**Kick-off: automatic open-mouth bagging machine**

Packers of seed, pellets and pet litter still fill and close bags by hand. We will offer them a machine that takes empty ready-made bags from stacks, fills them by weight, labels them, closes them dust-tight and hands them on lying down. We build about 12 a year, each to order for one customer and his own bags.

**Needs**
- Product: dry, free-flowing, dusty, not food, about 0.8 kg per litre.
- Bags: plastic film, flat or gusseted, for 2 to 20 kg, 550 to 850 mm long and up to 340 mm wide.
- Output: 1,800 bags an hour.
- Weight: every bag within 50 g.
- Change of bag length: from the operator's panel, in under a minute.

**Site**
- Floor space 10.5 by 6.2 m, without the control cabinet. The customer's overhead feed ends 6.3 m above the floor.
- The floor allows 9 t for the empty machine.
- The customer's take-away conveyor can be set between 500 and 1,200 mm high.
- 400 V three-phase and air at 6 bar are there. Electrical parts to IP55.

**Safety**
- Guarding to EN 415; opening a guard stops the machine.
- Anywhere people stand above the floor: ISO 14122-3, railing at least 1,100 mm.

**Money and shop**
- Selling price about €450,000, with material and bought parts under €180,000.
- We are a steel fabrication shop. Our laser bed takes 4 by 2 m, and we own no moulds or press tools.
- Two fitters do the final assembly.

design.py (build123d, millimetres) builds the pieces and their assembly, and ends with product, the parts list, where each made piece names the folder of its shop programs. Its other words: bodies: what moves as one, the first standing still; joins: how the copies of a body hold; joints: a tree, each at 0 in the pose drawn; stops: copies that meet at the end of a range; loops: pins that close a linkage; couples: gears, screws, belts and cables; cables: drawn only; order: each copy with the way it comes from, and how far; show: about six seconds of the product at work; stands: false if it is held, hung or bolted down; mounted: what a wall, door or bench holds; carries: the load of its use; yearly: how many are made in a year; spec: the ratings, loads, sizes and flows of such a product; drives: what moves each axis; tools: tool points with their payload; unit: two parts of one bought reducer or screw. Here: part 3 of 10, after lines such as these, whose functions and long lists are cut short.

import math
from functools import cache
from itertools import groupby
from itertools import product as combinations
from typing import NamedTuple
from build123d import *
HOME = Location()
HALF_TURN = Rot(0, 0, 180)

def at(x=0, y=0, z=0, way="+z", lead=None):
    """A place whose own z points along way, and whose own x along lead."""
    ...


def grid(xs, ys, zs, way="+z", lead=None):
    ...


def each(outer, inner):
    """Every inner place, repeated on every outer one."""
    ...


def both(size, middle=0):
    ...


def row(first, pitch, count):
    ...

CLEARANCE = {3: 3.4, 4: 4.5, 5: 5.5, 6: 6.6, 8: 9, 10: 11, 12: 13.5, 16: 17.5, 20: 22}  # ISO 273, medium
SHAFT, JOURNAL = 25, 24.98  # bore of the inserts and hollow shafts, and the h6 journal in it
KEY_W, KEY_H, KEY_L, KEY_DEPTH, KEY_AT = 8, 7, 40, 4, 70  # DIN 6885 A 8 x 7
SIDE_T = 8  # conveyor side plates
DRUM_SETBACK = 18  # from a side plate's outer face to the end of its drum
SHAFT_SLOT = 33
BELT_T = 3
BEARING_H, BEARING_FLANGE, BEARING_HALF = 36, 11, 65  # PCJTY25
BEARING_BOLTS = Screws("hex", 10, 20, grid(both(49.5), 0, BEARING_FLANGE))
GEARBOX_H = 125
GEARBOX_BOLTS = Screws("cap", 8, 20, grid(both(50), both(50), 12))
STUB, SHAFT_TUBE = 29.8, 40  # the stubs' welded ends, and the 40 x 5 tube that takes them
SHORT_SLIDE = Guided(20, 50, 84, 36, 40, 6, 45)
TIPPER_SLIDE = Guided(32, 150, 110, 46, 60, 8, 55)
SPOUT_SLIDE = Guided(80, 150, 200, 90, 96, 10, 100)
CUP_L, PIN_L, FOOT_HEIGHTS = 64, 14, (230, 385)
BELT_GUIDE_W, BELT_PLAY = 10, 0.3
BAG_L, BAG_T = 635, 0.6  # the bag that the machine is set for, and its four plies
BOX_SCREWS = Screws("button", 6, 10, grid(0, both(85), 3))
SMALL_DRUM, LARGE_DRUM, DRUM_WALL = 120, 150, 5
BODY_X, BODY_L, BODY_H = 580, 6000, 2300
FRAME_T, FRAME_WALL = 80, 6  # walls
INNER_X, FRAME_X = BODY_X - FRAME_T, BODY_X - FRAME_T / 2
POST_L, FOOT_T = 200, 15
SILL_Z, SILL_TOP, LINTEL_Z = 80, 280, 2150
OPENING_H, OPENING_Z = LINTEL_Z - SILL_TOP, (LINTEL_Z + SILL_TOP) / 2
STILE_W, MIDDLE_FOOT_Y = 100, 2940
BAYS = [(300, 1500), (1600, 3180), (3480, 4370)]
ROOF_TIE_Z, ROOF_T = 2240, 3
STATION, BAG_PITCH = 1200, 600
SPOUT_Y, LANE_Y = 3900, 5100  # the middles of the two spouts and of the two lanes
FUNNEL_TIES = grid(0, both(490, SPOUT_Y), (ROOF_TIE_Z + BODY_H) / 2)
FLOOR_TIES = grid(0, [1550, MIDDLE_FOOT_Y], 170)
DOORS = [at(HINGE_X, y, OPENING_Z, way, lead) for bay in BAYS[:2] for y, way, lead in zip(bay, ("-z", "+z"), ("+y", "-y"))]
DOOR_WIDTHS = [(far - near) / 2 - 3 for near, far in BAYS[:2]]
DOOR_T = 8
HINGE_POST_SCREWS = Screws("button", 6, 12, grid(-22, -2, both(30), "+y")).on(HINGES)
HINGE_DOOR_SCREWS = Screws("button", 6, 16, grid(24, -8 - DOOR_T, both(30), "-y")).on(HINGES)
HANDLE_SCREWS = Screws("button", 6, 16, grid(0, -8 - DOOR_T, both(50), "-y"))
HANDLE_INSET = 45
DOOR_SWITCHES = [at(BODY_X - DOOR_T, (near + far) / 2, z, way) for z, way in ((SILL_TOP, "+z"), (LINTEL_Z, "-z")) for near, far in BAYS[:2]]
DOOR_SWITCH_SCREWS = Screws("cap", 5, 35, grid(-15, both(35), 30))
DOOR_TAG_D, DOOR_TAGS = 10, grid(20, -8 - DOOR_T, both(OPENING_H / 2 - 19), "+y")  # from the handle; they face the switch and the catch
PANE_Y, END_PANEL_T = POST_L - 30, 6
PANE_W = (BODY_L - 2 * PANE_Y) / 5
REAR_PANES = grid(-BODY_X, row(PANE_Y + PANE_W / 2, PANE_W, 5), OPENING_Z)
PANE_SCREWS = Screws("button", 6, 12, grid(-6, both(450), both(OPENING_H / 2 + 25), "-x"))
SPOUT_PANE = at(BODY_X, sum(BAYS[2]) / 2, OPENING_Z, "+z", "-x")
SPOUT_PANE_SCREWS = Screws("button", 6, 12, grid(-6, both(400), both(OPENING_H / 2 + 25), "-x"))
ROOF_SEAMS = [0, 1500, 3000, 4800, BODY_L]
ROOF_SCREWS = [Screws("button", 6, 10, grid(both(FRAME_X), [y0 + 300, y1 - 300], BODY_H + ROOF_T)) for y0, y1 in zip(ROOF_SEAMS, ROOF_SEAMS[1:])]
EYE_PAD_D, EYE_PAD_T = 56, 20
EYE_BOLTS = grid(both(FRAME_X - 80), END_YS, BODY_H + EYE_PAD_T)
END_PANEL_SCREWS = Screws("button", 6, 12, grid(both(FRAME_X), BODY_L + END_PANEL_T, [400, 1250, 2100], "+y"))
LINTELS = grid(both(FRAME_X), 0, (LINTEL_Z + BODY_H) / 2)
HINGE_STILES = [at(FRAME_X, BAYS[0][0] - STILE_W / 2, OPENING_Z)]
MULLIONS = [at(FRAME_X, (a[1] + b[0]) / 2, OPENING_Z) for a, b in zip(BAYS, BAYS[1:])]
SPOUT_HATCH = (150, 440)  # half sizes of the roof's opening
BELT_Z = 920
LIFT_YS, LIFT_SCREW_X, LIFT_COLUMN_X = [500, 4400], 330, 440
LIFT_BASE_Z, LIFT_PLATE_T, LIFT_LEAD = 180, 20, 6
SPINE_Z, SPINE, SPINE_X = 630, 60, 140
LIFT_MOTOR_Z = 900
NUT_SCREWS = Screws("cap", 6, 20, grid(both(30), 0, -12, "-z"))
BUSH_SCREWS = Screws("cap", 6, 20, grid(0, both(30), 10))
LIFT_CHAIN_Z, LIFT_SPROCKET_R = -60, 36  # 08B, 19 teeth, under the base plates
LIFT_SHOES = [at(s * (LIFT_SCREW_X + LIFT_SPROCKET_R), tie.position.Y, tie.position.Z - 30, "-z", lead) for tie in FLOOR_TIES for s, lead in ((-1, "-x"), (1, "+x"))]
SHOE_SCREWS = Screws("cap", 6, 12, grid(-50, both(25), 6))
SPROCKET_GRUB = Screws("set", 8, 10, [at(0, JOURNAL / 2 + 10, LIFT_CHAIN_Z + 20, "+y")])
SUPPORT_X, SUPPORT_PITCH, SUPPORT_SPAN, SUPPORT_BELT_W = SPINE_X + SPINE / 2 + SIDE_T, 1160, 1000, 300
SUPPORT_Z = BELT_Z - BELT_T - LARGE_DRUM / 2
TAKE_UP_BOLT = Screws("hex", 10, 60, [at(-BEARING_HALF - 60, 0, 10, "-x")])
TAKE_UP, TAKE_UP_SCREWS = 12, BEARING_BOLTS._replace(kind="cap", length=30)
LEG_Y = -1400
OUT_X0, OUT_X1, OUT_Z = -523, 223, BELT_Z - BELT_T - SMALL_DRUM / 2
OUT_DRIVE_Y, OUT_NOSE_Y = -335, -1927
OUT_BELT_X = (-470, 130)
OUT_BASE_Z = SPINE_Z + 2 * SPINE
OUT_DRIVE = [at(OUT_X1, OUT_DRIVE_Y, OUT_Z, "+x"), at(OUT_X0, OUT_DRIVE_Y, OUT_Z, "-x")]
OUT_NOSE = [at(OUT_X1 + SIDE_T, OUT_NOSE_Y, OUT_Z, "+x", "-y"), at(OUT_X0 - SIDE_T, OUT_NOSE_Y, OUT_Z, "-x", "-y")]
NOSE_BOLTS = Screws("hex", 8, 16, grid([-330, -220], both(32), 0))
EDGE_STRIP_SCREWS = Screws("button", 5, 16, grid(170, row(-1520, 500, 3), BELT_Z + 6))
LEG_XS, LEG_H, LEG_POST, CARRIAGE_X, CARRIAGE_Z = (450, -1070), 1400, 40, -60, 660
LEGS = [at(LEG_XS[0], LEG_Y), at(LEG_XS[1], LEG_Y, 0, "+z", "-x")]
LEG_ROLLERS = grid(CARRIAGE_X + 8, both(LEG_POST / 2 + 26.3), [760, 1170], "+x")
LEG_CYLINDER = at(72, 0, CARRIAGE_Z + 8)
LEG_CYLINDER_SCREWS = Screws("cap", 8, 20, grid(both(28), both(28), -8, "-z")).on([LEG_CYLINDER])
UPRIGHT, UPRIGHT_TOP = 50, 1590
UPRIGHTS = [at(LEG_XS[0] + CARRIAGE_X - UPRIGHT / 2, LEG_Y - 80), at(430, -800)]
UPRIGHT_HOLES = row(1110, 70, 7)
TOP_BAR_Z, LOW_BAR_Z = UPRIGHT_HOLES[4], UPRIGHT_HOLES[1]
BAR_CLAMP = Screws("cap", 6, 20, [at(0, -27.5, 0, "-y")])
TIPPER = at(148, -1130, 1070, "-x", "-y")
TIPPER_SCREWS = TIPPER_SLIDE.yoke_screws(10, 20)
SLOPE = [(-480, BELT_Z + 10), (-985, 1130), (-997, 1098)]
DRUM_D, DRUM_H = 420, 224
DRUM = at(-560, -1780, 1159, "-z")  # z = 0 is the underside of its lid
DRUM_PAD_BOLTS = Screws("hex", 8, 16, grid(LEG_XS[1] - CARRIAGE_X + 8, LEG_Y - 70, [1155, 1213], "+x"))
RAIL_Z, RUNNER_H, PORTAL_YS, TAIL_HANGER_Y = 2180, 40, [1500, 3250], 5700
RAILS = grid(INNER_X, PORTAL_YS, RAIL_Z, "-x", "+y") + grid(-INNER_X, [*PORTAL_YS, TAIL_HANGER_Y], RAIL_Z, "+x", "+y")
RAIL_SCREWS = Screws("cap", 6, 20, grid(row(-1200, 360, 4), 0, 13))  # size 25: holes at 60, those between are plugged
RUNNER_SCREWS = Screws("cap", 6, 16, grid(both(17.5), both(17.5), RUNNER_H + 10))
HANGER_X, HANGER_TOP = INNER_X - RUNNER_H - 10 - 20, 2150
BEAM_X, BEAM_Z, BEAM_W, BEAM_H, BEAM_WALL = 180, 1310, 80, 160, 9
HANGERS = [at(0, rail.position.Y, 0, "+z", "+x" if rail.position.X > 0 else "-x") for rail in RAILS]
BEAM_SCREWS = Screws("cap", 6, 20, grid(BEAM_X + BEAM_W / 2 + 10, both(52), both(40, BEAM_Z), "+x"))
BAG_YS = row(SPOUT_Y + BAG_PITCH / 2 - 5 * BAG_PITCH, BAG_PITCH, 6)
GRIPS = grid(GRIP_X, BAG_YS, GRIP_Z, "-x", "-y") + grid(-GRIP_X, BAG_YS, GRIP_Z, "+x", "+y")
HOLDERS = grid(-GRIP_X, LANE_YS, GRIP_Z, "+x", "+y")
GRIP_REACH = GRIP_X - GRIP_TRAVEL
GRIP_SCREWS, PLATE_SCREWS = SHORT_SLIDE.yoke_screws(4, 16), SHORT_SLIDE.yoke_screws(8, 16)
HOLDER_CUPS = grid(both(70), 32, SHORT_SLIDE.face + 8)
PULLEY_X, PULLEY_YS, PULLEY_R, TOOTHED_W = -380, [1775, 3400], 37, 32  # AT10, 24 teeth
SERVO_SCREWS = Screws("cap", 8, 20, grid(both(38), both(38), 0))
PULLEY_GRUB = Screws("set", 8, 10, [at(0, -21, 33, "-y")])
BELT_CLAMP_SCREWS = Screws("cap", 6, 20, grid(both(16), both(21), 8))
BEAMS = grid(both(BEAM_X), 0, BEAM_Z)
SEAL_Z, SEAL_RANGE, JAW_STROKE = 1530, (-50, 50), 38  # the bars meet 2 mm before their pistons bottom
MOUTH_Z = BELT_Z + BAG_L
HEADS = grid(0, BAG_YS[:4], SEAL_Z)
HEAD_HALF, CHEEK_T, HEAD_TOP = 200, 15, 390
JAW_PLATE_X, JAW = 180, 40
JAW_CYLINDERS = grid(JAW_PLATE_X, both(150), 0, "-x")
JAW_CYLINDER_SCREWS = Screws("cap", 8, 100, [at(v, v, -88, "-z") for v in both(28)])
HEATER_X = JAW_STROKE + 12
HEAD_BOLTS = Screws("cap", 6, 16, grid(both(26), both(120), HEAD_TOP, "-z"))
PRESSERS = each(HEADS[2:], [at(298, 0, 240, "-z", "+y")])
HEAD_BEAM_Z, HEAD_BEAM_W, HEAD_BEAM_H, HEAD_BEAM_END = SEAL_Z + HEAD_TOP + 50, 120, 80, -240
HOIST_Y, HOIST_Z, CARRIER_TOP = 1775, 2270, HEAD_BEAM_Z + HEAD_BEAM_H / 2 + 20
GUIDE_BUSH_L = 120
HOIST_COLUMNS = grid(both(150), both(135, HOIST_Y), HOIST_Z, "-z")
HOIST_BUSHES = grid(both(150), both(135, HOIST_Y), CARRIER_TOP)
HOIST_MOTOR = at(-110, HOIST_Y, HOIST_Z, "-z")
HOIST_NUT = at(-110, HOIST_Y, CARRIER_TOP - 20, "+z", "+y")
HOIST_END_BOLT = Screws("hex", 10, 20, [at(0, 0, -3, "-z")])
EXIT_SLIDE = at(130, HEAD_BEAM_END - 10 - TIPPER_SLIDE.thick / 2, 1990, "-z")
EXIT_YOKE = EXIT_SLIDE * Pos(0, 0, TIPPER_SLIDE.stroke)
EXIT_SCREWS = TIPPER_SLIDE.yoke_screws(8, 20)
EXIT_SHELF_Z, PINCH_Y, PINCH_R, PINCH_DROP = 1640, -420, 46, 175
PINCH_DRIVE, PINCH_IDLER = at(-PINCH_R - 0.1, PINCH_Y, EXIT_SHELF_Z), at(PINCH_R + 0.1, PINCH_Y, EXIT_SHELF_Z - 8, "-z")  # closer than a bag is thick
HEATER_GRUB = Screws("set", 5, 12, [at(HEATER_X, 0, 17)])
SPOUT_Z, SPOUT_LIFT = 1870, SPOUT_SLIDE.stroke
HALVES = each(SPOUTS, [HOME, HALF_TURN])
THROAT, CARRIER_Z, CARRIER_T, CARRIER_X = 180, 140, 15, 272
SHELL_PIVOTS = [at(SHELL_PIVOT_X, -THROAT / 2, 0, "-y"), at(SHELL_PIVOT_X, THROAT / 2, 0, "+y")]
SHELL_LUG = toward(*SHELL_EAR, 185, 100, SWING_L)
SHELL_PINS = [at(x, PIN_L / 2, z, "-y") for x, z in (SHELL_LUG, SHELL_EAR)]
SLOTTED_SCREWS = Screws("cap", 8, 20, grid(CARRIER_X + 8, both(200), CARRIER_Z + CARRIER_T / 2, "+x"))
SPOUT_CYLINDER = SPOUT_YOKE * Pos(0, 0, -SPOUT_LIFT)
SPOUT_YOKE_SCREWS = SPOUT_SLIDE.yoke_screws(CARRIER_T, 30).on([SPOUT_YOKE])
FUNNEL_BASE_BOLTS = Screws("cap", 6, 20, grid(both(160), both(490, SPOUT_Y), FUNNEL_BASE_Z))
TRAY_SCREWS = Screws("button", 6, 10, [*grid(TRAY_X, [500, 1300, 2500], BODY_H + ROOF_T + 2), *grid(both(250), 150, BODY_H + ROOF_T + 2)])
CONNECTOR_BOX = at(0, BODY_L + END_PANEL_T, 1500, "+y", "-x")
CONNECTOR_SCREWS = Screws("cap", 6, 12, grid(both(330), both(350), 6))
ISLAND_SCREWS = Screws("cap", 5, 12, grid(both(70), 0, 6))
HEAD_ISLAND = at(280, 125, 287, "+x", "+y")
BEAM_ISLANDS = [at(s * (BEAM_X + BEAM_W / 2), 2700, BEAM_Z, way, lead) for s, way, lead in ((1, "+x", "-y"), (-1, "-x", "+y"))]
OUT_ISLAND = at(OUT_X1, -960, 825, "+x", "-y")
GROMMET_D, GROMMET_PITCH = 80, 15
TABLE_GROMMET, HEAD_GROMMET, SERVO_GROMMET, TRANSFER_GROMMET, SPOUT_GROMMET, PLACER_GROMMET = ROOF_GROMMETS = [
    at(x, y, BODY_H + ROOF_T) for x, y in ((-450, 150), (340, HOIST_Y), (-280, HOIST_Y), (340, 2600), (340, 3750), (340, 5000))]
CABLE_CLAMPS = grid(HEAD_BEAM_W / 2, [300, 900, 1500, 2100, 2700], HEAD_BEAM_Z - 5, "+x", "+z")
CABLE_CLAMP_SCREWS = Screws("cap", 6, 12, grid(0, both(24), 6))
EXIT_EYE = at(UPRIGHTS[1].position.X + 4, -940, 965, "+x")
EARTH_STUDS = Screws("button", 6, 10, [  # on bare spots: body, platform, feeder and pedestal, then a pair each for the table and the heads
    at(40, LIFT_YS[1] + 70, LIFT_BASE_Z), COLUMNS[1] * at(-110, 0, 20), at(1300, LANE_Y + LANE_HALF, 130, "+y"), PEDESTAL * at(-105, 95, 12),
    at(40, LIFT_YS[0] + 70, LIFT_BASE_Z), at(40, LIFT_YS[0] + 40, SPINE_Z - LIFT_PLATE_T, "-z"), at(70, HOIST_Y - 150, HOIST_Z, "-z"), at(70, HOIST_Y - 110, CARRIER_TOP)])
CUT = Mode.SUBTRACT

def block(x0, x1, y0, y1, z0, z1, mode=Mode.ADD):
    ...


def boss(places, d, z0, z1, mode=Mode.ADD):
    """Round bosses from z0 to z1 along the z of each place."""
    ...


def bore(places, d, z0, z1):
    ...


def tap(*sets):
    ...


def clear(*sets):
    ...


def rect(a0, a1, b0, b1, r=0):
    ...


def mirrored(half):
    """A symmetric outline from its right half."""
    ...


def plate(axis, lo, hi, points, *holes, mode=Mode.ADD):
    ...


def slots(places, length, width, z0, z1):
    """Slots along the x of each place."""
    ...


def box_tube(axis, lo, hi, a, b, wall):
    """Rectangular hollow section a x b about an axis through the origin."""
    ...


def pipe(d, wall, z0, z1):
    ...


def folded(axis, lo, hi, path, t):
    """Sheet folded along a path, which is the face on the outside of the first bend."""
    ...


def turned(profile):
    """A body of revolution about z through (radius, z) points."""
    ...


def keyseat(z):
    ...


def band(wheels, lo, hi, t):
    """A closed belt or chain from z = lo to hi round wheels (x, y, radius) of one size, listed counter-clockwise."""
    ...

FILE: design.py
@cache
def make_front_lintel():
    with BuildPart() as piece:
        box_tube("y", POST_L, BODY_L - POST_L, FRAME_T, BODY_H - LINTEL_Z, FRAME_WALL)
        tap(*[screws.seen_from(LINTELS[1]) for screws in [*ROOF_SCREWS, RAIL_SCREWS.on(RAILS[:2]), DOOR_SWITCH_SCREWS.on(DOOR_SWITCHES), SPOUT_PANE_SCREWS.on([SPOUT_PANE])]])
    return piece.part


@cache
def make_rear_lintel():
    with BuildPart() as piece:
        box_tube("y", POST_L, BODY_L - POST_L, FRAME_T, BODY_H - LINTEL_Z, FRAME_WALL)
        tap(*[screws.seen_from(LINTELS[0]) for screws in [*ROOF_SCREWS, RAIL_SCREWS.on(RAILS[2:]), PANE_SCREWS.on(REAR_PANES)]])
    return piece.part


@cache
def make_end_lintel():
    with BuildPart() as piece:
        box_tube("x", -INNER_X, INNER_X, FRAME_T, BODY_H - LINTEL_Z, FRAME_WALL)
        bore(grid(both(FRAME_X - 80), 0, (BODY_H - LINTEL_Z) / 2), CLEARANCE[20], -10, 0)
    return piece.part


@cache
def make_end_sill():
    with BuildPart() as piece:
        box_tube("x", -INNER_X, INNER_X, FRAME_T, 100, FRAME_WALL)
    return piece.part


@cache
def make_cross_tie():
    with BuildPart() as piece:
        box_tube("x", -INNER_X, INNER_X, 100, BODY_H - ROOF_TIE_Z, FRAME_WALL)
        tap(SHOE_SCREWS.on(LIFT_SHOES).seen_from(FLOOR_TIES[0]))
    return piece.part


@cache
def make_funnel_tie():
    with BuildPart() as piece:
        box_tube("x", -INNER_X, INNER_X, 100, BODY_H - ROOF_TIE_Z, FRAME_WALL)
        tap(FUNNEL_BASE_BOLTS.seen_from(FUNNEL_TIES[0]))
    return piece.part


@cache
def make_hinge_stile():
    with BuildPart() as piece:
        box_tube("z", -OPENING_H / 2, OPENING_H / 2, FRAME_T, STILE_W, FRAME_WALL)
        tap(HINGE_POST_SCREWS.on(DOORS[:1]).seen_from(HINGE_STILES[0]))
    return piece.part


@cache
def make_mullion():
    with BuildPart() as piece:
        box_tube("z", -OPENING_H / 2, OPENING_H / 2, FRAME_T, BAYS[1][0] - BAYS[0][1], FRAME_WALL)
        tap(HINGE_POST_SCREWS.on(DOORS[1:3]).seen_from(MULLIONS[0]))
    return piece.part


@cache
def make_middle_post():
    with BuildPart() as piece:
        box_tube("z", -OPENING_H / 2, OPENING_H / 2, FRAME_T, BAYS[2][0] - BAYS[1][1], FRAME_WALL)
        tap(HINGE_POST_SCREWS.on(DOORS[3:]).seen_from(MULLIONS[1]))
    return piece.part


@cache
def make_plain_stile():
    with BuildPart() as piece:
        box_tube("z", -OPENING_H / 2, OPENING_H / 2, FRAME_T, STILE_W, FRAME_WALL)
    return piece.part


def roof_sheet(n):
    plate("z", BODY_H, BODY_H + ROOF_T, rect(-BODY_X + 4, BODY_X - 4, ROOF_SEAMS[n] + 1, ROOF_SEAMS[n + 1] - 1, 3))
    clear(ROOF_SCREWS[n])
    bore(EYE_BOLTS, EYE_PAD_D + 10, -EYE_PAD_T, 0)
    bore(ROOF_GROMMETS, GROMMET_D, -ROOF_T, 0)
    tap(TRAY_SCREWS)


@cache
def make_exit_roof():
    with BuildPart() as piece:
        roof_sheet(0)
    return piece.part


@cache
def make_sealer_roof():
    with BuildPart() as piece:
        roof_sheet(1)
    return piece.part


@cache
def make_spout_roof():
    with BuildPart() as piece:
        roof_sheet(2)
        block(-SPOUT_HATCH[0], SPOUT_HATCH[0], *both(SPOUT_HATCH[1], SPOUT_Y), BODY_H, BODY_H + ROOF_T, CUT)
        clear(FUNNEL_BASE_BOLTS)
    return piece.part


@cache
def make_placer_roof():
    with BuildPart() as piece:
        roof_sheet(3)
    return piece.part


@cache
def make_eye_pad():
    with BuildPart() as piece:
        pipe(EYE_PAD_D, (EYE_PAD_D - 20) / 2, -EYE_PAD_T, 0)
    return piece.part


@cache
def make_eye_bolt():
    with BuildPart() as piece:
        boss(HOME, 20, -30, 0)
        boss(HOME, 40, 0, 14)
        with Locations(at(0, 0, 38, "+y")):
            Torus(28, 8)
    return piece.part


@cache
def make_end_panel():
    with BuildPart() as piece:
        plate("y", BODY_L, BODY_L + END_PANEL_T, rect(-BODY_X + 4, BODY_X - 4, 200, BODY_H - 4, 3))
        clear(END_PANEL_SCREWS)
        tap(CONNECTOR_SCREWS.on([CONNECTOR_BOX]))
    return piece.part


@cache
def make_rear_pane():
    with BuildPart() as piece:
        plate("x", -6, 0, rect(-PANE_W / 2 + 3, PANE_W / 2 - 3, -OPENING_H / 2 - 50, OPENING_H / 2 + 50, 6))
        clear(PANE_SCREWS)
    return piece.part


def door_leaf(width):
    plate("y", -8 - DOOR_T, -8, rect(4, width, 6 - OPENING_H / 2, OPENING_H / 2 - 6, 6))
    clear(HINGE_DOOR_SCREWS, HANDLE_SCREWS.on([Pos(width - HANDLE_INSET, 0)]))
    bore(each([Pos(width - HANDLE_INSET, 0)], DOOR_TAGS), DOOR_TAG_D + 0.1, 0, DOOR_T)


@cache
def make_exit_door():
    with BuildPart() as piece:
        door_leaf(DOOR_WIDTHS[0])
    return piece.part


@cache
def make_sealer_door():
    with BuildPart() as piece:
        door_leaf(DOOR_WIDTHS[1])
    return piece.part


@cache
def make_spout_pane():
    with BuildPart() as piece:
        plate("x", -6, 0, rect((BAYS[2][0] - BAYS[2][1]) / 2 - 20, (BAYS[2][1] - BAYS[2][0]) / 2 + 20, -OPENING_H / 2 - 50, OPENING_H / 2 + 50, 6))
        clear(SPOUT_PANE_SCREWS)
    return piece.part


@cache
def make_hinge_post_leaf():
    with BuildPart() as piece:
        block(-34, -9, -8, -2, -48, 48)
        for z0, z1 in ((-48, -25), (25, 48)):
            boss(HOME, 15, z0, z1)
            block(-10, 0, -7, -2, z0, z1)
        for side in (-1, 1):
            block(-4, 8, 4, 18, side * 41, side * 48)
        boss(HOME, 8, -25, 25)
        clear(HINGE_POST_SCREWS)
    return piece.part


@cache
def make_hinge_door_leaf():
    with BuildPart() as piece:
        block(9, 36, -8, 0, -40, 40)
        boss(HOME, 15, -24.9, 24.9)
        block(0, 10, -7, -2, -24.9, 24.9)
        bore(HOME, 8.1, -25, 25)
        tap(HINGE_DOOR_SCREWS)
    return piece.part


@cache
def make_door_handle():
    with BuildPart() as piece:
        plate("x", -10, 10, [(-8, -60), (42, -60, 18), (42, 60, 18), (-8, 60), (-8, 40), (26, 40, 8), (26, -40, 8), (-8, -40)])
        tap(HANDLE_SCREWS)
    return piece.part


@cache
def make_door_tag():
    with BuildPart() as piece:
        boss(HOME, DOOR_TAG_D, 0, DOOR_T)
    return piece.part


@cache
def make_door_switch():
    with BuildPart() as piece:
        plate("z", 0, 30, rect(-30, 0, -48, 48, 3))
        clear(DOOR_SWITCH_SCREWS)
    return piece.part


@cache
def make_door_magnet():
    with BuildPart() as piece:
        plate("z", 0, 30, rect(-30, 0, -48, 48, 3))
        clear(DOOR_SWITCH_SCREWS)
    return piece.part


# ---------------------------------------------------------------- belt lift and support belts
@cache
def make_lift_base():
    with BuildPart() as piece:
        plate("z", -LIFT_PLATE_T, 0, rect(-INNER_X, INNER_X, -90, 90))
        seats = grid(both(LIFT_SCREW_X), 0, 0, "+z", "+y")
        bore(seats, SHAFT_SLOT, -LIFT_PLATE_T, 0)
        bore(grid(both(LIFT_COLUMN_X), 0, 0), 16, -LIFT_PLATE_T, 0)
        bore(each(seats, BEARING_BOLTS.places), BEARING_BOLTS.d, -40, 0)
        tap(EARTH_STUDS.seen_from(Pos(0, LIFT_YS[0], LIFT_BASE_Z)))
    return piece.part


@cache
def make_lift_motor_shelf():
    with BuildPart() as piece:
        plate("z", -10, 0, [(-INNER_X + LIFT_SCREW_X, -45), (-90, -75), (75, -75, 12), (75, 75, 12), (-90, 75), (-INNER_X + LIFT_SCREW_X, 45)])
        bore(HOME, SHAFT_SLOT, -10, 0)
        tap(GEARBOX_BOLTS)
    return piece.part


def lead_screw(top):
    boss(HOME, JOURNAL, LIFT_CHAIN_Z - 8, BEARING_H)
    boss(HOME, 30, BEARING_H, top)


@cache
def make_lift_screw():
    with BuildPart() as piece:
        lead_screw(LIFT_MOTOR_Z - LIFT_BASE_Z - 15)
    return piece.part


@cache
def make_driven_lift_screw():
    with BuildPart() as piece:
        top = LIFT_MOTOR_Z - LIFT_BASE_Z
        lead_screw(top - 15)
        boss(HOME, JOURNAL, top - 15, top + GEARBOX_H + 18)
        slots([at(0, -JOURNAL / 2, top + KEY_AT, "-y", "+z")], KEY_L, KEY_W, -KEY_DEPTH, 1)
    return piece.part


@cache
def make_lead_nut():
    with BuildPart() as piece:
        boss(HOME, 76, -12, 0)
        boss(HOME, 44, 0, 40)
        bore(HOME, 30.2, -12, 40)
        clear(NUT_SCREWS)
    return piece.part


@cache
def make_lift_sprocket():
    with BuildPart() as piece:
        boss(HOME, 2 * LIFT_SPROCKET_R, LIFT_CHAIN_Z - 4, LIFT_CHAIN_Z + 4)
        boss(HOME, 46, LIFT_CHAIN_Z + 4, LIFT_CHAIN_Z + 30)
        bore(HOME, SHAFT, LIFT_CHAIN_Z - 4, LIFT_CHAIN_Z + 30)
        bore(SPROCKET_GRUB.places, 8, -13, 2)
    return piece.part


@cache
def make_lift_chain():
    with BuildPart() as piece:
        band([(x, y, LIFT_SPROCKET_R) for x in both(LIFT_SCREW_X) for y in LIFT_YS], -7, 7, 11)
    return piece.part


@cache
def make_lift_shoe():
    with BuildPart() as piece:
        plate("z", 0, 6, rect(-62, -2, -38, 38, 5))
        plate("z", 6, 35, rect(-36, -0.05, -38, 38, 4))
        plate("z", 27.05, 35, rect(-10, 14, -38, 38, 4))
        clear(SHOE_SCREWS)
    return piece.part


@cache
def make_lift_column():
    with BuildPart() as piece:
        boss(HOME, 16, -18, 0)
        boss(HOME, 29.98, 0, LIFT_MOTOR_Z - LIFT_BASE_Z)
    return piece.part


@cache
def make_linear_bush():
    with BuildPart() as piece:
        boss(HOME, 74, 0, 10)
        boss(HOME, 45, -54, 0)
        bore(HOME, 30.03, -54, 10)
        clear(BUSH_SCREWS)
    return piece.part


@cache
def make_lift_yoke():
    with BuildPart() as piece:
        plate("z", -LIFT_PLATE_T, 0, rect(-LIFT_COLUMN_X - 45, LIFT_COLUMN_X + 45, -60, 60, 15))
        nuts, bushes = grid(both(LIFT_SCREW_X), 0, -LIFT_PLATE_T, "+z", "+y"), grid(both(LIFT_COLUMN_X), 0, 0)
        bore(nuts, 45, 0, LIFT_PLATE_T)
        bore(bushes, 46, -LIFT_PLATE_T, 0)
        bore(each(nuts, NUT_SCREWS.places) + each(bushes, BUSH_SCREWS.places), 6, -40, 0)
        tap(EARTH_STUDS.seen_from(Pos(0, LIFT_YS[0], SPINE_Z)))
    return piece.part


@cache
def make_spine():
    with BuildPart() as piece:
        box_tube("y", LEG_Y - 60, LIFT_YS[1] + 60, SPINE, SPINE, 4)
    return piece.part


def support_side(motor):
    """z = 0 is the outer face; x runs upstream from the drive drum."""
    top = BELT_Z - 6 - SUPPORT_Z
    plate("z", -SIDE_T, 0, rect(-78, SUPPORT_PITCH - 82, SPINE_Z + 8 - SUPPORT_Z, top, 3))
    for x, wide in ((0, SHAFT_SLOT), (SUPPORT_SPAN - TAKE_UP / 2, SHAFT_SLOT + TAKE_UP)):
        slots([Pos(x, top) * Rot(0, 0, 90)], 2 * top + wide, wide, -SIDE_T, 0)
    slots(TAKE_UP_SCREWS.on([Pos(SUPPORT_SPAN - TAKE_UP / 2, 0, -BEARING_FLANGE)]).places, CLEARANCE[10] + TAKE_UP, CLEARANCE[10], -SIDE_T, 0)
    tap(GEARBOX_BOLTS if motor else BEARING_BOLTS)


@cache
def make_support_motor_side():
    with BuildPart() as piece:
        support_side(motor=True)
    return piece.part


@cache
def make_support_bearing_side():
    with BuildPart() as piece:
        support_side(motor=False)
    return piece.part


@cache
def make_support_bed():
    with BuildPart() as piece:
        inside, top = SUPPORT_X - SIDE_T, LARGE_DRUM / 2 - 1
        folded("y", 90, SUPPORT_SPAN - 90, [(-inside, top - 45), (-inside, top), (inside, top), (inside, top - 45)], 3)
    return piece.part


@cache
def make_take_up_lug():
    with BuildPart() as piece:
        plate("x", -112, -100, rect(-16, 16, 0, 26))
        tap(TAKE_UP_BOLT)
    return piece.part


@cache
def make_take_up_strap():
    """Takes a bearing's screws behind the slots, and slides with it."""
    with BuildPart() as piece:
        plate("z", -2 * SIDE_T, -SIDE_T, mirrored([(17, -17, 8), (17, 14, 3), (64, 14, 6), (64, -14, 6), (36, -38, 10)]))
        tap(TAKE_UP_SCREWS)
    return piece.part


@cache
def make_support_drum():
    with BuildPart() as piece:
        pipe(LARGE_DRUM, DRUM_WALL, DRUM_SETBACK - 2 * SUPPORT_X, -DRUM_SETBACK)
    return piece.part


@cache
def make_support_belt():
    with BuildPart() as piece:
        band([(x, 0, LARGE_DRUM / 2 + 0.03) for x in (0, SUPPORT_SPAN)], -SUPPORT_BELT_W / 2, SUPPORT_BELT_W / 2, BELT_T)
    return piece.part


# ---------------------------------------------------------------- discharge
def channel(length, wide, deep, wall):
    """Along z, with its back on y = 0."""
    plate("z", 0, length, mirrored([(wide / 2, 0), (wide / 2, deep), (wide / 2 - wall, deep), (wide / 2 - wall, wall)]))


@cache
def make_discharge_tie():
    with BuildPart() as piece:
        box_tube("x", OUT_X0, OUT_X1, SPINE, SPINE, 4)
    return piece.part


@cache
def make_upright_tie():
    with BuildPart() as piece:
        box_tube("x", OUT_X0, UPRIGHTS[1].position.X + UPRIGHT / 2 + 10, SPINE, SPINE, 4)
    return piece.part


@cache
def make_leg_tie():
    with BuildPart() as piece:
        box_tube("x", LEG_XS[1] - CARRIAGE_X, LEG_XS[0] + CARRIAGE_X, SPINE, SPINE, 4)
    return piece.part


def discharge_side(motor):
    """z = 0 is the outer face; x runs upstream from the drive drum."""
    span, top = OUT_DRIVE_Y - OUT_NOSE_Y, BELT_Z - 6 - OUT_Z
    plate("z", -SIDE_T, 0, [(180 - span, OUT_BASE_Z - OUT_Z, 3), (75, OUT_BASE_Z - OUT_Z, 3), (75, top + 12, 3), (-75, top + 12, 3), (-90, top), (180 - span, top, 3)])
    slots([Pos(0, top) * Rot(0, 0, 90)], 2 * top + SHAFT_SLOT, SHAFT_SLOT, -SIDE_T, 0)
    tap(GEARBOX_BOLTS if motor else BEARING_BOLTS, NOSE_BOLTS.on([Pos(-span, 0, SIDE_T) * HALF_TURN]))


@cache
def make_discharge_motor_side():
    with BuildPart() as piece:
        discharge_side(motor=True)
        tap(ISLAND_SCREWS.on([OUT_ISLAND]).seen_from(OUT_DRIVE[0]))
    return piece.part


@cache
def make_discharge_bearing_side():
    with BuildPart() as piece:
        discharge_side(motor=False)
    return piece.part


@cache
def make_discharge_bed():
    with BuildPart() as piece:
        x0, x1, top = OUT_X0 + SIDE_T, OUT_X1 - SIDE_T, BELT_Z - 4
        folded("y", OUT_NOSE_Y + 200, OUT_DRIVE_Y - 80, [(x0, top - 45), (x0, top), (x1, top), (x1, top - 45)], 3)
        tap(EDGE_STRIP_SCREWS)
        bore(NOSE_BOLTS.on(OUT_NOSE).places, 12, -2 * SIDE_T - 3, -2 * SIDE_T)
    return piece.part


@cache
def make_edge_strip():
    with BuildPart() as piece:
        plate("z", BELT_Z - 4, BELT_Z + 6, rect(OUT_BELT_X[1] + BELT_PLAY, OUT_X1 - 14, -1600, -440, 5))
        clear(EDGE_STRIP_SCREWS)
    return piece.part


@cache
def make_tension_plate():
    with BuildPart() as piece:
        plate("z", -SIDE_T, 0, [(-380, -58, 8), (30, -58, 20), (70, -22, 20), (70, 22, 20), (30, 58, 20), (-380, 58, 8)])
        bore(HOME, SHAFT_SLOT, -SIDE_T, 0)
        slots(NOSE_BOLTS.places, 70, CLEARANCE[8], -SIDE_T, 0)
        tap(BEARING_BOLTS)
    return piece.part


@cache
def make_discharge_drum():
    with BuildPart() as piece:
        pipe(SMALL_DRUM, DRUM_WALL, OUT_X0 - OUT_X1 + DRUM_SETBACK, -DRUM_SETBACK)
    return piece.part


@cache
def make_nose_drum():
    with BuildPart() as piece:
        pipe(SMALL_DRUM, DRUM_WALL, OUT_X0 - OUT_X1 - 2 * SIDE_T + DRUM_SETBACK, -DRUM_SETBACK)
    return piece.part


@cache
def make_discharge_belt():
    with BuildPart() as piece:
        band([(y, 0, SMALL_DRUM / 2 + 0.03) for y in (OUT_NOSE_Y, OUT_DRIVE_Y)], *OUT_BELT_X, BELT_T)
    return piece.part


@cache
def make_leg_foot():
    with BuildPart() as piece:
        back = -LEG_POST / 2 - 6
        folded("y", -120, 120, [(back, 230), (back, 0), (110, 0)], 6)
        for side in (-1, 1):
            plate("x", back, back + 6, [(side * 121, 50), (side * 121, 231), (side * 22, 231)], mode=CUT)
        bore(LEG_CYLINDER, 16, -CARRIAGE_Z - 8, 0)
        bore(grid(60, both(90), 0), 14, 0, 6)
    return piece.part


@cache
def make_leg_post():
    with BuildPart() as piece:
        box_tube("z", 16, LEG_H, LEG_POST, LEG_POST, 3)
    return piece.part


@cache
def make_leg_carriage():
    with BuildPart() as piece:
        plate("x", CARRIAGE_X, CARRIAGE_X + 8, rect(-110, 110, CARRIAGE_Z, 1230, 10))
        bore(LEG_ROLLERS, 12, -8, 0)
        tap(DRUM_PAD_BOLTS.seen_from(LEGS[1]))
    return piece.part


@cache
def make_leg_shelf():
    with BuildPart() as piece:
        gap = LEG_POST / 2 + 3
        plate("z", CARRIAGE_Z, CARRIAGE_Z + 8, [(CARRIAGE_X + 8, -100), (-gap, -100), (-gap, gap, 4), (gap, gap, 4), (gap, -50), (120, -50, 8), (120, 100, 8), (CARRIAGE_X + 8, 100)])
        bore(LEG_CYLINDER, 32, -8, 0)
        clear(LEG_CYLINDER_SCREWS)
    return piece.part


@cache
def make_leg_web():
    with BuildPart() as piece:
        plate("y", 82, 90, [(CARRIAGE_X + 8, CARRIAGE_Z + 8), (112, CARRIAGE_Z + 8), (112, 760), (50, 1225, 10), (CARRIAGE_X + 8, 1225)])
    return piece.part


@cache
def make_leg_roller():
    with BuildPart() as piece:
        boss(HOME, 12, -8, 0)
        boss(HOME, 24, 0, 34)
        turned([(0, 34), (24, 34), (26, 36), (26, 66), (24, 68), (12, 68), (12, 64), (0, 64)])
    return piece.part


@cache
def make_leg_cylinder():
    with BuildPart() as piece:
        plate("z", 0, 770, rect(-38, 38, -38, 38, 8))
        for turn in range(4):
            with Locations(*each([Rot(0, 0, 90 * turn)], grid(38, both(9), 385))):
                Box(8, 5, 690, mode=CUT)
        bore(HOME, 20.1, 0, 740)
        tap(LEG_CYLINDER_SCREWS.seen_from(LEG_CYLINDER))
    return piece.part


@cache
def make_leg_rod():
    with BuildPart() as piece:
        floor = -CARRIAGE_Z - 8
        boss(HOME, 16, floor, floor + 6)
        boss(HOME, 20, floor + 6, 240)
    return piece.part


def bar_upright(foot, seats):
    box_tube("z", foot, UPRIGHT_TOP, UPRIGHT, UPRIGHT, 6)
    bore(grid(0, 0, UPRIGHT_HOLES, "+x"), 15.5, -UPRIGHT / 2, UPRIGHT / 2)
    bore(each(grid(0, 0, seats), BAR_CLAMP.places), BAR_CLAMP.d, -14, 0)


@cache
def make_outer_upright():
    with BuildPart() as piece:
        bar_upright(CARRIAGE_Z, [TOP_BAR_Z])
    return piece.part


@cache
def make_inner_upright():
    with BuildPart() as piece:
        bar_upright(OUT_BASE_Z, [TOP_BAR_Z, LOW_BAR_Z])
    return piece.part


@cache
def make_upright_gusset():
    with BuildPart() as piece:
        plate("x", -4, 4, [(-UPRIGHT / 2, OUT_BASE_Z + 10), (-UPRIGHT / 2, 1090), (-120, 1010), (-190, 1010, 10), (-190, OUT_BASE_Z + 10, 10)])
        bore(UPRIGHTS[1].inverse() * EXIT_EYE, 18, -8, 0)
    return piece.part


@cache
def make_box_plate():
    with BuildPart() as piece:
        plate("z", -6, 0, [(-150, -70, 6), (-60, -110), (60, -110, 6), (60, 70, 6), (20, 110), (-60, 110), (-100, 5), (-150, 5, 6)])
        tap(BOX_SCREWS)
    return piece.part


@cache
def make_top_bar():
    with BuildPart() as piece:
        channel(1100, 45, 30, 3)
    return piece.part


@cache
def make_low_bar():
    with BuildPart() as piece:
        channel(380, 45, 30, 3)
    return piece.part


@cache
def make_bar_rod():
    with BuildPart() as piece:
        boss(HOME, 15, 0, 470)
    return piece.part


@cache
def make_tipper_post():
    with BuildPart() as piece:
        box_tube("z", OUT_BASE_Z + 20, TIPPER.position.Z - TIPPER_SLIDE.thick / 2 - 10, SPINE, SPINE, 4)
    return piece.part


@cache
def make_tipper_shelf():
    with BuildPart() as piece:
        plate("y", -TIPPER_SLIDE.thick / 2 - 10, -TIPPER_SLIDE.thick / 2, rect(-55, 55, -TIPPER_SLIDE.long - 4, -2, 6))
        tap(TIPPER_SLIDE.fixing)
    return piece.part


@cache
def make_tipping_bar():
    with BuildPart() as piece:
        plate("z", TIPPER_SLIDE.face, TIPPER_SLIDE.face + 10, rect(-180, 340, -20, 20, 6))
        clear(TIPPER_SCREWS)
    return piece.part


@cache
def make_sloping_plate():
    with BuildPart() as piece:
        folded("y", -1500, -400, SLOPE, 3)
    return piece.part


@cache
def make_slope_rib():
    with BuildPart() as piece:
        rise = (SLOPE[1][1] - SLOPE[0][1]) / (SLOPE[0][0] - SLOPE[1][0])
        edge = [(x, SLOPE[0][1] + (SLOPE[0][0] - x) * rise - 3 * math.hypot(1, rise)) for x in (OUT_X0, -940)]
        plate("y", -3, 3, [(OUT_X0, 800), *edge, (-940, edge[1][1] - 30)])
    return piece.part


@cache
def make_drum_pad():
    with BuildPart() as piece:
        root = LEG_XS[1] - CARRIAGE_X
        plate("x", root, root + 8, rect(LEG_Y - 112, LEG_Y - 22, 1138, 1230, 6))
        clear(DRUM_PAD_BOLTS)
    return piece.part


@cache
def make_drum_arm():
    with BuildPart() as piece:
        x, y, z = DRUM.position
        root = LEG_XS[1] - CARRIAGE_X + 8
        plate("z", z + 16, z + 36, [(root, LEG_Y - 105), (x - 10, y - 45, 20), (x + 50, y - 5, 20), (x + 15, y + 40, 20), (root, LEG_Y - 30)])
        bore(DRUM, STUB + 0.2, -40, 0)
    return piece.part


@cache
def make_drum_handle():
    with BuildPart() as piece:
        folded("y", -8, 8, [(-160, 90), (-22, 0), (22, 0), (160, 90)], 4)
    return piece.part


@cache
def make_drum_shell():
    with BuildPart() as piece:
        pipe(DRUM_D, 2, 0, DRUM_H)
    return piece.part


@cache
def make_drum_lid():
    with BuildPart() as piece:
        boss(HOME, DRUM_D + 12, -SIDE_T, 0)
        bore(HOME, SHAFT_SLOT, -SIDE_T, 0)
        tap(BEARING_BOLTS)
    return piece.part


@cache
def make_drum_rim():
    with BuildPart() as piece:
        pipe(DRUM_D + 14, 20, DRUM_H, DRUM_H + 6)
    return piece.part


@cache
def make_lying_bag():
    with BuildPart() as piece:
        plate("x", -135, 135, [(-210, 0, 20), (130, 0, 60), (260, 70), (260, 76), (120, 112, 80), (-210, 120, 20)])
    return piece.part


@cache
def make_standing_bag():
    with BuildPart() as piece:
        plate("y", -125, 125, mirrored([(62, 0, 15), (66, 300, 120), (BAG_T / 2, 450), (BAG_T / 2, BAG_L)]))
    return piece.part


# ---------------------------------------------------------------- transfer
@cache
def make_rail():
    with BuildPart() as piece:
        block(-STATION - 70, 70, -11.5, 11.5, 0, 22)
        for x in (-STATION - 70, 50):  # 8 mm past each end of the stroke
            block(x, x + 20, -11.5, 11.5, 22, 36)
        bore(RAIL_SCREWS.places, 11, 0, 10)
        clear(RAIL_SCREWS)
    return piece.part


@cache
def make_runner():
    with BuildPart() as piece:
        block(-42, 42, -24, 24, 5, RUNNER_H)
        block(-42, 42, -11.53, 11.53, 5, 22.03, CUT)
        tap(RUNNER_SCREWS)
    return piece.part


@cache
def make_runner_pad():
    with BuildPart() as piece:
        plate("x", HANGER_X + 20, HANGER_X + 30, rect(-42, 42, HANGER_TOP - 90, RAIL_Z + 28, 6))
        clear(RUNNER_SCREWS.on(RAILS[:1]).seen_from(HANGERS[0]))
    return piece.part


@cache
def make_hanger():
    with BuildPart() as piece:
        box_tube("z", BEAM_Z - 40, HANGER_TOP, 40, 60, 3)
    return piece.part


@cache
def make_hanger_arm():
    with BuildPart() as piece:
        box_tube("x", BEAM_X + BEAM_W / 2 + 10, HANGER_X - 20, 50, 50, 3)
    return piece.part


@cache
def make_beam_pad():
    with BuildPart() as piece:
        plate("x", BEAM_X + BEAM_W / 2, BEAM_X + BEAM_W / 2 + 10, rect(-68, 68, BEAM_Z - 56, BEAM_Z + 56, 8))
        clear(BEAM_SCREWS)
    return piece.part


@cache
def make_portal_tie():
    with BuildPart() as piece:
        box_tube("x", 20 - HANGER_X, HANGER_X - 20, 50, 40, 3)
    return piece.part

def grooved_beam(y0, y1):
    """Extruded section 80 x 160 with two chambers."""
    a, b = BEAM_W / 2, BEAM_H / 2
    flank = [p for z in row(-60, 40, 4) for p in ((a, z - 4), (a - 3.5, z - 4), (a - 3.5, z + 4), (a, z + 4))]
    half = [(4, 3.5 - b), (4, -b), (a, -b, 3), *flank, (a, b, 3), (4, b), (4, b - 3.5)]
    plate("y", y0, y1, mirrored(half), rect(*both(a - BEAM_WALL), BEAM_WALL - b, -2, 2), rect(*both(a - BEAM_WALL), 2, b - BEAM_WALL, 2))


@cache
def make_front_beam():
    with BuildPart() as piece:
        grooved_beam(BAG_YS[0] - 60, BAG_YS[-1] + 230)
        tap(BEAM_SCREWS.on(HANGERS[:2]).seen_from(BEAMS[1]), SHORT_SLIDE.fixing.on(GRIPS[:6]).seen_from(BEAMS[1]), ISLAND_SCREWS.on(BEAM_ISLANDS[:1]).seen_from(BEAMS[1]))
    return piece.part


@cache
def make_rear_beam():
    with BuildPart() as piece:
        grooved_beam(BAG_YS[0] - 60, TAIL_HANGER_Y + 75)
        tap(BEAM_SCREWS.on(HANGERS[2:]).seen_from(BEAMS[0]), SHORT_SLIDE.fixing.on(GRIPS[6:] + HOLDERS).seen_from(BEAMS[0]), ISLAND_SCREWS.on(BEAM_ISLANDS[1:]).seen_from(BEAMS[0]))
    return piece.part


@cache
def make_grip_bar():
    with BuildPart() as piece:
        folded("x", -170, 170, [(-16, SHORT_SLIDE.face), (24, SHORT_SLIDE.face), (24, GRIP_REACH - 3)], 4)
        clear(GRIP_SCREWS)
    return piece.part


@cache
def make_grip_strip():
    with BuildPart() as piece:
        plate("x", -170, 170, [(18, GRIP_REACH - 15), (20, GRIP_REACH - 15), (20, GRIP_REACH - 3), (24, GRIP_REACH - 3), (24, GRIP_REACH - 15), (26, GRIP_REACH - 15), (26, GRIP_REACH, 2), (18, GRIP_REACH, 2)])
    return piece.part


@cache
def make_holder_plate():
    with BuildPart() as piece:
        plate("z", SHORT_SLIDE.face, SHORT_SLIDE.face + 8, mirrored([(45, -15, 5), (90, 18, 8), (90, 50, 8)]))
        clear(PLATE_SCREWS)
        bore(HOLDER_CUPS, 10, -8, 0)
    return piece.part


def pulley_shelf():
    plate("z", -10, 0, rect(-BODY_X - PULLEY_X + 25, 55, -60, 60, 8))


@cache
def make_servo_shelf():
    with BuildPart() as piece:
        pulley_shelf()
        bore(HOME, 60.5, -10, 0)
        clear(SERVO_SCREWS)
    return piece.part


@cache
def make_idler_shelf():
    with BuildPart() as piece:
        pulley_shelf()
        bore(HOME, 16, -10, 0)
    return piece.part


@cache
def make_servo():
    with BuildPart() as piece:
        boss(HOME, 60, -10, -2)
        plate("z", -30, -10, rect(-50, 50, -50, 50, 6))
        boss(HOME, 92, -105, -30)
        plate("z", -330, -105, rect(-50, 50, -50, 50, 14))
        boss(grid(0, 50, [-300, -260], "+y"), 26, 0, 28)
        bore(HOME, 22.1, -60, 0)
        tap(SERVO_SCREWS)
    return piece.part


@cache
def make_servo_shaft():
    with BuildPart() as piece:
        boss(HOME, 22, -59, 54)
        block(-3, 3, 10, 13.5, 16, 48)
    return piece.part


def toothed_pulley():
    boss(HOME, 2 * PULLEY_R, 15, 51)
    for z in (13, 51):
        boss(HOME, 2 * PULLEY_R + 8, z, z + 2)
    with PolarLocations(PULLEY_R, 24), Locations((0, 0, 33)):
        Box(5, 4.5, 36, mode=CUT)


@cache
def make_drive_pulley():
    with BuildPart() as piece:
        toothed_pulley()
        bore(HOME, 22, 13, 53)
        block(-3, 3, 10, 13.8, 13, 53, CUT)
        bore(PULLEY_GRUB.places, 8, -13, 20)
    return piece.part


@cache
def make_idler_pulley():
    with BuildPart() as piece:
        toothed_pulley()
        bore(HOME, 24.1, 13, 53)
    return piece.part


@cache
def make_idler_stud():
    with BuildPart() as piece:
        turned([(0, -10), (8, -10), (8, 0), (16, 0), (16, 12.9), (12, 12.9), (12, 53.1), (16, 53.1), (16, 57), (0, 57)])
    return piece.part


@cache
def make_toothed_belt():
    with BuildPart() as piece:
        band([(y, 0, PULLEY_R + 0.03) for y in PULLEY_YS], -TOOTHED_W / 2, TOOTHED_W / 2, BELT_T)
    return piece.part


@cache
def make_belt_lug():
    with BuildPart() as piece:
        plate("z", -BELT_T - 10.05, -BELT_T - 0.05, rect(-25, 25, -30, RAIL_Z + 3 - HANGER_TOP))
        tap(BELT_CLAMP_SCREWS)
    return piece.part


@cache
def make_belt_clamp():
    with BuildPart() as piece:
        block(-25, 25, -28, 28, 0, 8)
        for y in (-28, 16.5):
            block(-25, 25, y, y + 11.5, -BELT_T - 0.05, 0)
        clear(BELT_CLAMP_SCREWS)
    return piece.part


# ---------------------------------------------------------------- sealing heads and exit unit
@cache
def make_head_cheek():
    with BuildPart() as piece:
        plate("y", HEAD_HALF, HEAD_HALF + CHEEK_T, mirrored([(0, 130, 20), (70, 90, 20), (70, -45, 8), (200, -45, 8), (200, 60, 20), (270, 140, 20), (270, 335), (215, HEAD_TOP)]),
              rect(90, 200, 190, 300, 20), rect(-200, -90, 190, 300, 20))
    return piece.part


@cache
def make_head_top():
    with BuildPart() as piece:
        plate("z", HEAD_TOP, HEAD_TOP + 10, rect(-85, 85, -HEAD_HALF - CHEEK_T - 8, HEAD_HALF + CHEEK_T + 8, 6))
        clear(HEAD_BOLTS)
    return piece.part


@cache
def make_jaw_plate():
    with BuildPart() as piece:
        plate("x", JAW_PLATE_X - 15, JAW_PLATE_X, rect(-HEAD_HALF, HEAD_HALF, -42, 42), rect(-90, 90, -20, 20, 15))
        bore(JAW_CYLINDERS, CLEARANCE[16], 0, 15)
        tap(JAW_CYLINDER_SCREWS.on(JAW_CYLINDERS))
    return piece.part


@cache
def make_head_tie():
    with BuildPart() as piece:
        plate("x", 270, 280, rect(-HEAD_HALF - CHEEK_T - 8, HEAD_HALF + CHEEK_T + 8, 244, 330, 5))
        tap(SHORT_SLIDE.fixing.on(PRESSERS[:1]).seen_from(HEADS[2]), ISLAND_SCREWS.on([HEAD_ISLAND]))
    return piece.part


@cache
def make_jaw_cylinder():
    with BuildPart() as piece:
        plate("z", -88, 0, rect(-39, 39, -39, 39, 7))
        bore(HOME, 16.1, -72, 0)
        bore(grid(both(28), both(28), 0), 9, -88, 0)
    return piece.part


@cache
def make_jaw_rod():
    with BuildPart() as piece:
        reach = JAW_PLATE_X - JAW - JAW_STROKE
        boss(HOME, 16, -72, reach)
        boss(HOME, 10, reach, reach + 11)
    return piece.part


@cache
def make_sealing_bar():
    """Two 7 mm sealing ribs and a bore for the heater."""
    with BuildPart() as piece:
        face, back = JAW_STROKE, JAW_STROKE + JAW
        plate("y", -190, 190, [(back, -20, 2), (back, 20, 2), (face + 3, 20), (face + 3, 11), (face, 11), (face, 4), (face + 2, 4), (face + 2, -4), (face, -4), (face, -11), (face + 3, -11), (face + 3, -20)])
        bore(at(HEATER_X, 0, 0, "+y"), 10.2, -190, 190)
        bore(grid(back, both(150), 0, "+x"), 10, -19, 0)
        bore(HEATER_GRUB.places, 5, -17, 3)
    return piece.part


@cache
def make_heater():
    with BuildPart() as piece:
        boss(at(HEATER_X, 0, 0, "+y"), 10, -190, 190)
    return piece.part


@cache
def make_presser_blade():
    """Its foot levels the bag's mouth before the bars close; at full stroke it is 5 mm under the mouth."""
    with BuildPart() as piece:
        foot = PRESSERS[0].position.Z - SHORT_SLIDE.stroke - MOUTH_Z + 5
        folded("x", -140, 140, [(25, SHORT_SLIDE.face), (-285, SHORT_SLIDE.face), (-285, foot - 4), (-320, foot - 4)], 4)
        plate("z", 0, 30, rect(-105, 105, -240, -50, 20), mode=CUT)
        clear(GRIP_SCREWS)
    return piece.part


@cache
def make_head_beam():
    with BuildPart() as piece:
        box_tube("y", HEAD_BEAM_END, BAG_YS[3] + 215, HEAD_BEAM_W, HEAD_BEAM_H, 6)
        tap(*[screws.seen_from(Pos(0, 0, HEAD_BEAM_Z)) for screws in (HEAD_BOLTS.on(HEADS), CABLE_CLAMP_SCREWS.on(CABLE_CLAMPS))])
    return piece.part


@cache
def make_head_carrier():
    with BuildPart() as piece:
        plate("z", CARRIER_TOP - 20, CARRIER_TOP, rect(-195, 195, HOIST_Y - 185, HOIST_Y + 185, 20))
        bore(HOIST_BUSHES, 46, -20, 0)
        bore(HOIST_NUT, 45, 0, 20)
        bore(each(HOIST_BUSHES, BUSH_SCREWS.places) + each([HOIST_NUT], NUT_SCREWS.places), 6, -40, 0)
        tap(EARTH_STUDS)
    return piece.part


@cache
def make_hoist_plate():
    with BuildPart() as piece:
        plate("z", HOIST_Z, HOIST_Z + 20, rect(-INNER_X, INNER_X, HOIST_Y - 180, HOIST_Y + 180), rect(220, 450, HOIST_Y - 120, HOIST_Y + 120, 30), rect(-450, -220, HOIST_Y - 120, HOIST_Y + 120, 30))
        bore(HOIST_COLUMNS, 16, -20, 0)
        bore(HOIST_MOTOR, 48, -20, 0)
        bore(each([HOIST_MOTOR], GEARBOX_BOLTS.places), 8, -40, 0)
        tap(EARTH_STUDS)
    return piece.part


@cache
def make_hoist_column():
    with BuildPart() as piece:
        boss(HOME, 16, -18, 0)
        boss(HOME, 29.98, 0, 432)
    return piece.part


@cache
def make_guide_bush():
    with BuildPart() as piece:
        boss(HOME, 74, 0, 10)
        boss(HOME, 45, -GUIDE_BUSH_L, 0)
        bore(HOME, 30.06, -GUIDE_BUSH_L, 10)
        clear(BUSH_SCREWS)
    return piece.part


@cache
def make_hoist_screw():
    with BuildPart() as piece:
        boss(HOME, JOURNAL, 2, GEARBOX_H + 16)
        boss(HOME, 30, GEARBOX_H + 16, 335)
        keyseat(KEY_AT)
        tap(HOIST_END_BOLT)
    return piece.part


@cache
def make_hoist_washer():
    with BuildPart() as piece:
        pipe(41, 15, -3, 2)
    return piece.part


@cache
def make_exit_plate():
    with BuildPart() as piece:
        plate("y", HEAD_BEAM_END - 10, HEAD_BEAM_END, [(-130, 1560, 10), (200, 1560, 10), (200, 2205, 10), (60, 2205, 10), (60, 2030), (-75, 2030, 10), (-75, 1700), (-130, 1660)], rect(-45, 50, 1700, 1890, 20))
        tap(TIPPER_SLIDE.fixing.on([EXIT_SLIDE]))
    return piece.part


@cache
def make_exit_horn():
    with BuildPart() as piece:
        plate("x", -4, 4, [(HEAD_BEAM_END, 1570), (120, 1580, 40), (190, 1495), (270, 1495, 8), (270, 1590, 60), (170, 1650, 40), (HEAD_BEAM_END, 1650)])
    return piece.part


@cache
def make_exit_bracket():
    with BuildPart() as piece:
        x, y, z = (EXIT_YOKE * Pos(0, 0, TIPPER_SLIDE.face)).position
        folded("x", x - 55, x + 55, [(y + 20, z), (y - 52, z), (y - 52, EXIT_SHELF_Z)], 8)
        clear(EXIT_SCREWS.on([EXIT_YOKE]))
    return piece.part


@cache
def make_exit_shelf():
    with BuildPart() as piece:
        folded("x", -190, 290, [(PINCH_Y + 125, EXIT_SHELF_Z), (PINCH_Y - 95, EXIT_SHELF_Z), (PINCH_Y - 95, EXIT_SHELF_Z - 50)], 8)
        bore(PINCH_DRIVE, SHAFT_SLOT, -8, 0)
        bore(PINCH_IDLER, 12, -8, 0)
        tap(GEARBOX_BOLTS.on([PINCH_DRIVE]))
    return piece.part


@cache
def make_pinch_spindle():
    with BuildPart() as piece:
        pipe(SHAFT_TUBE, 5, -PINCH_DROP, -DRUM_SETBACK)
    return piece.part


@cache
def make_pinch_disc():
    with BuildPart() as piece:
        pipe(2 * PINCH_R, PINCH_R - 15, -PINCH_DROP - 15, -PINCH_DROP)
    return piece.part


@cache
def make_pinch_stud():
    with BuildPart() as piece:
        turned([(0, -8), (6, -8), (6, 0), (18, 0), (18, PINCH_DROP - 10.1), (10, PINCH_DROP - 10.1), (10, PINCH_DROP + 9.1), (14, PINCH_DROP + 9.1), (14, PINCH_DROP + 12), (0, PINCH_DROP + 12)])
    return piece.part


@cache
def make_pinch_roller():
    with BuildPart() as piece:
        pipe(2 * PINCH_R, PINCH_R - 10.05, PINCH_DROP - 10, PINCH_DROP + 9)
    return piece.part


# ---------------------------------------------------------------- spouts
def seen(place, points):
    """(x, z) points in the coordinates of a tilted piece."""
    return [((spot := (place.inverse() * Pos(p[0], 0, p[1])).position).X, spot.Z, *p[2:]) for p in points]


@cache
def make_spout_bridge():
    with BuildPart() as piece:
        y, z = SPOUT_Y + SPOUT_SLIDE.thick / 2, SPOUT_CYLINDER.position.Z
        plate("y", y, y + 15, mirrored([(INNER_X, z), (INNER_X, BODY_H - 10), (100, BODY_H - 10, 10), (100, z + SPOUT_SLIDE.long, 10)]))
        tap(SPOUT_SLIDE.fixing.on([SPOUT_CYLINDER]))
    return piece.part


@cache
def make_spout_carrier():
    with BuildPart() as piece:
        plate("z", CARRIER_Z, CARRIER_Z + CARRIER_T, rect(-CARRIER_X, CARRIER_X, -560, 560, 10), *[rect(-85, 85, y - 85, y + 85, 3) for y in both(BAG_PITCH / 2)],
              *[rect(x - 65, x + 65, -150, 150, 30) for x in both(165)])
        carrier = at(0, SPOUT_Y, SPOUT_Z)
        clear(SPOUT_YOKE_SCREWS.seen_from(carrier))
        tap(SLOTTED_SCREWS.on(HALVES).seen_from(carrier))
    return piece.part


@cache
def make_throat():
    with BuildPart() as piece:
        box_tube("z", -40, CARRIER_Z, THROAT, THROAT, 5)
        bore(each([HOME, HALF_TURN], SHELL_PIVOTS), 10, -9, 0)
    return piece.part


@cache
def make_cylinder_lug():
    with BuildPart() as piece:
        x, z = SHELL_LUG
        plate("y", PIN_L / 2, PIN_L / 2 + 8, [(x - 28, CARRIER_Z), (x - 16, z - 16, 10), (x + 16, z - 16, 10), (x + 28, CARRIER_Z)])
        bore(SHELL_PINS[0], 10, -8, 0)
    return piece.part
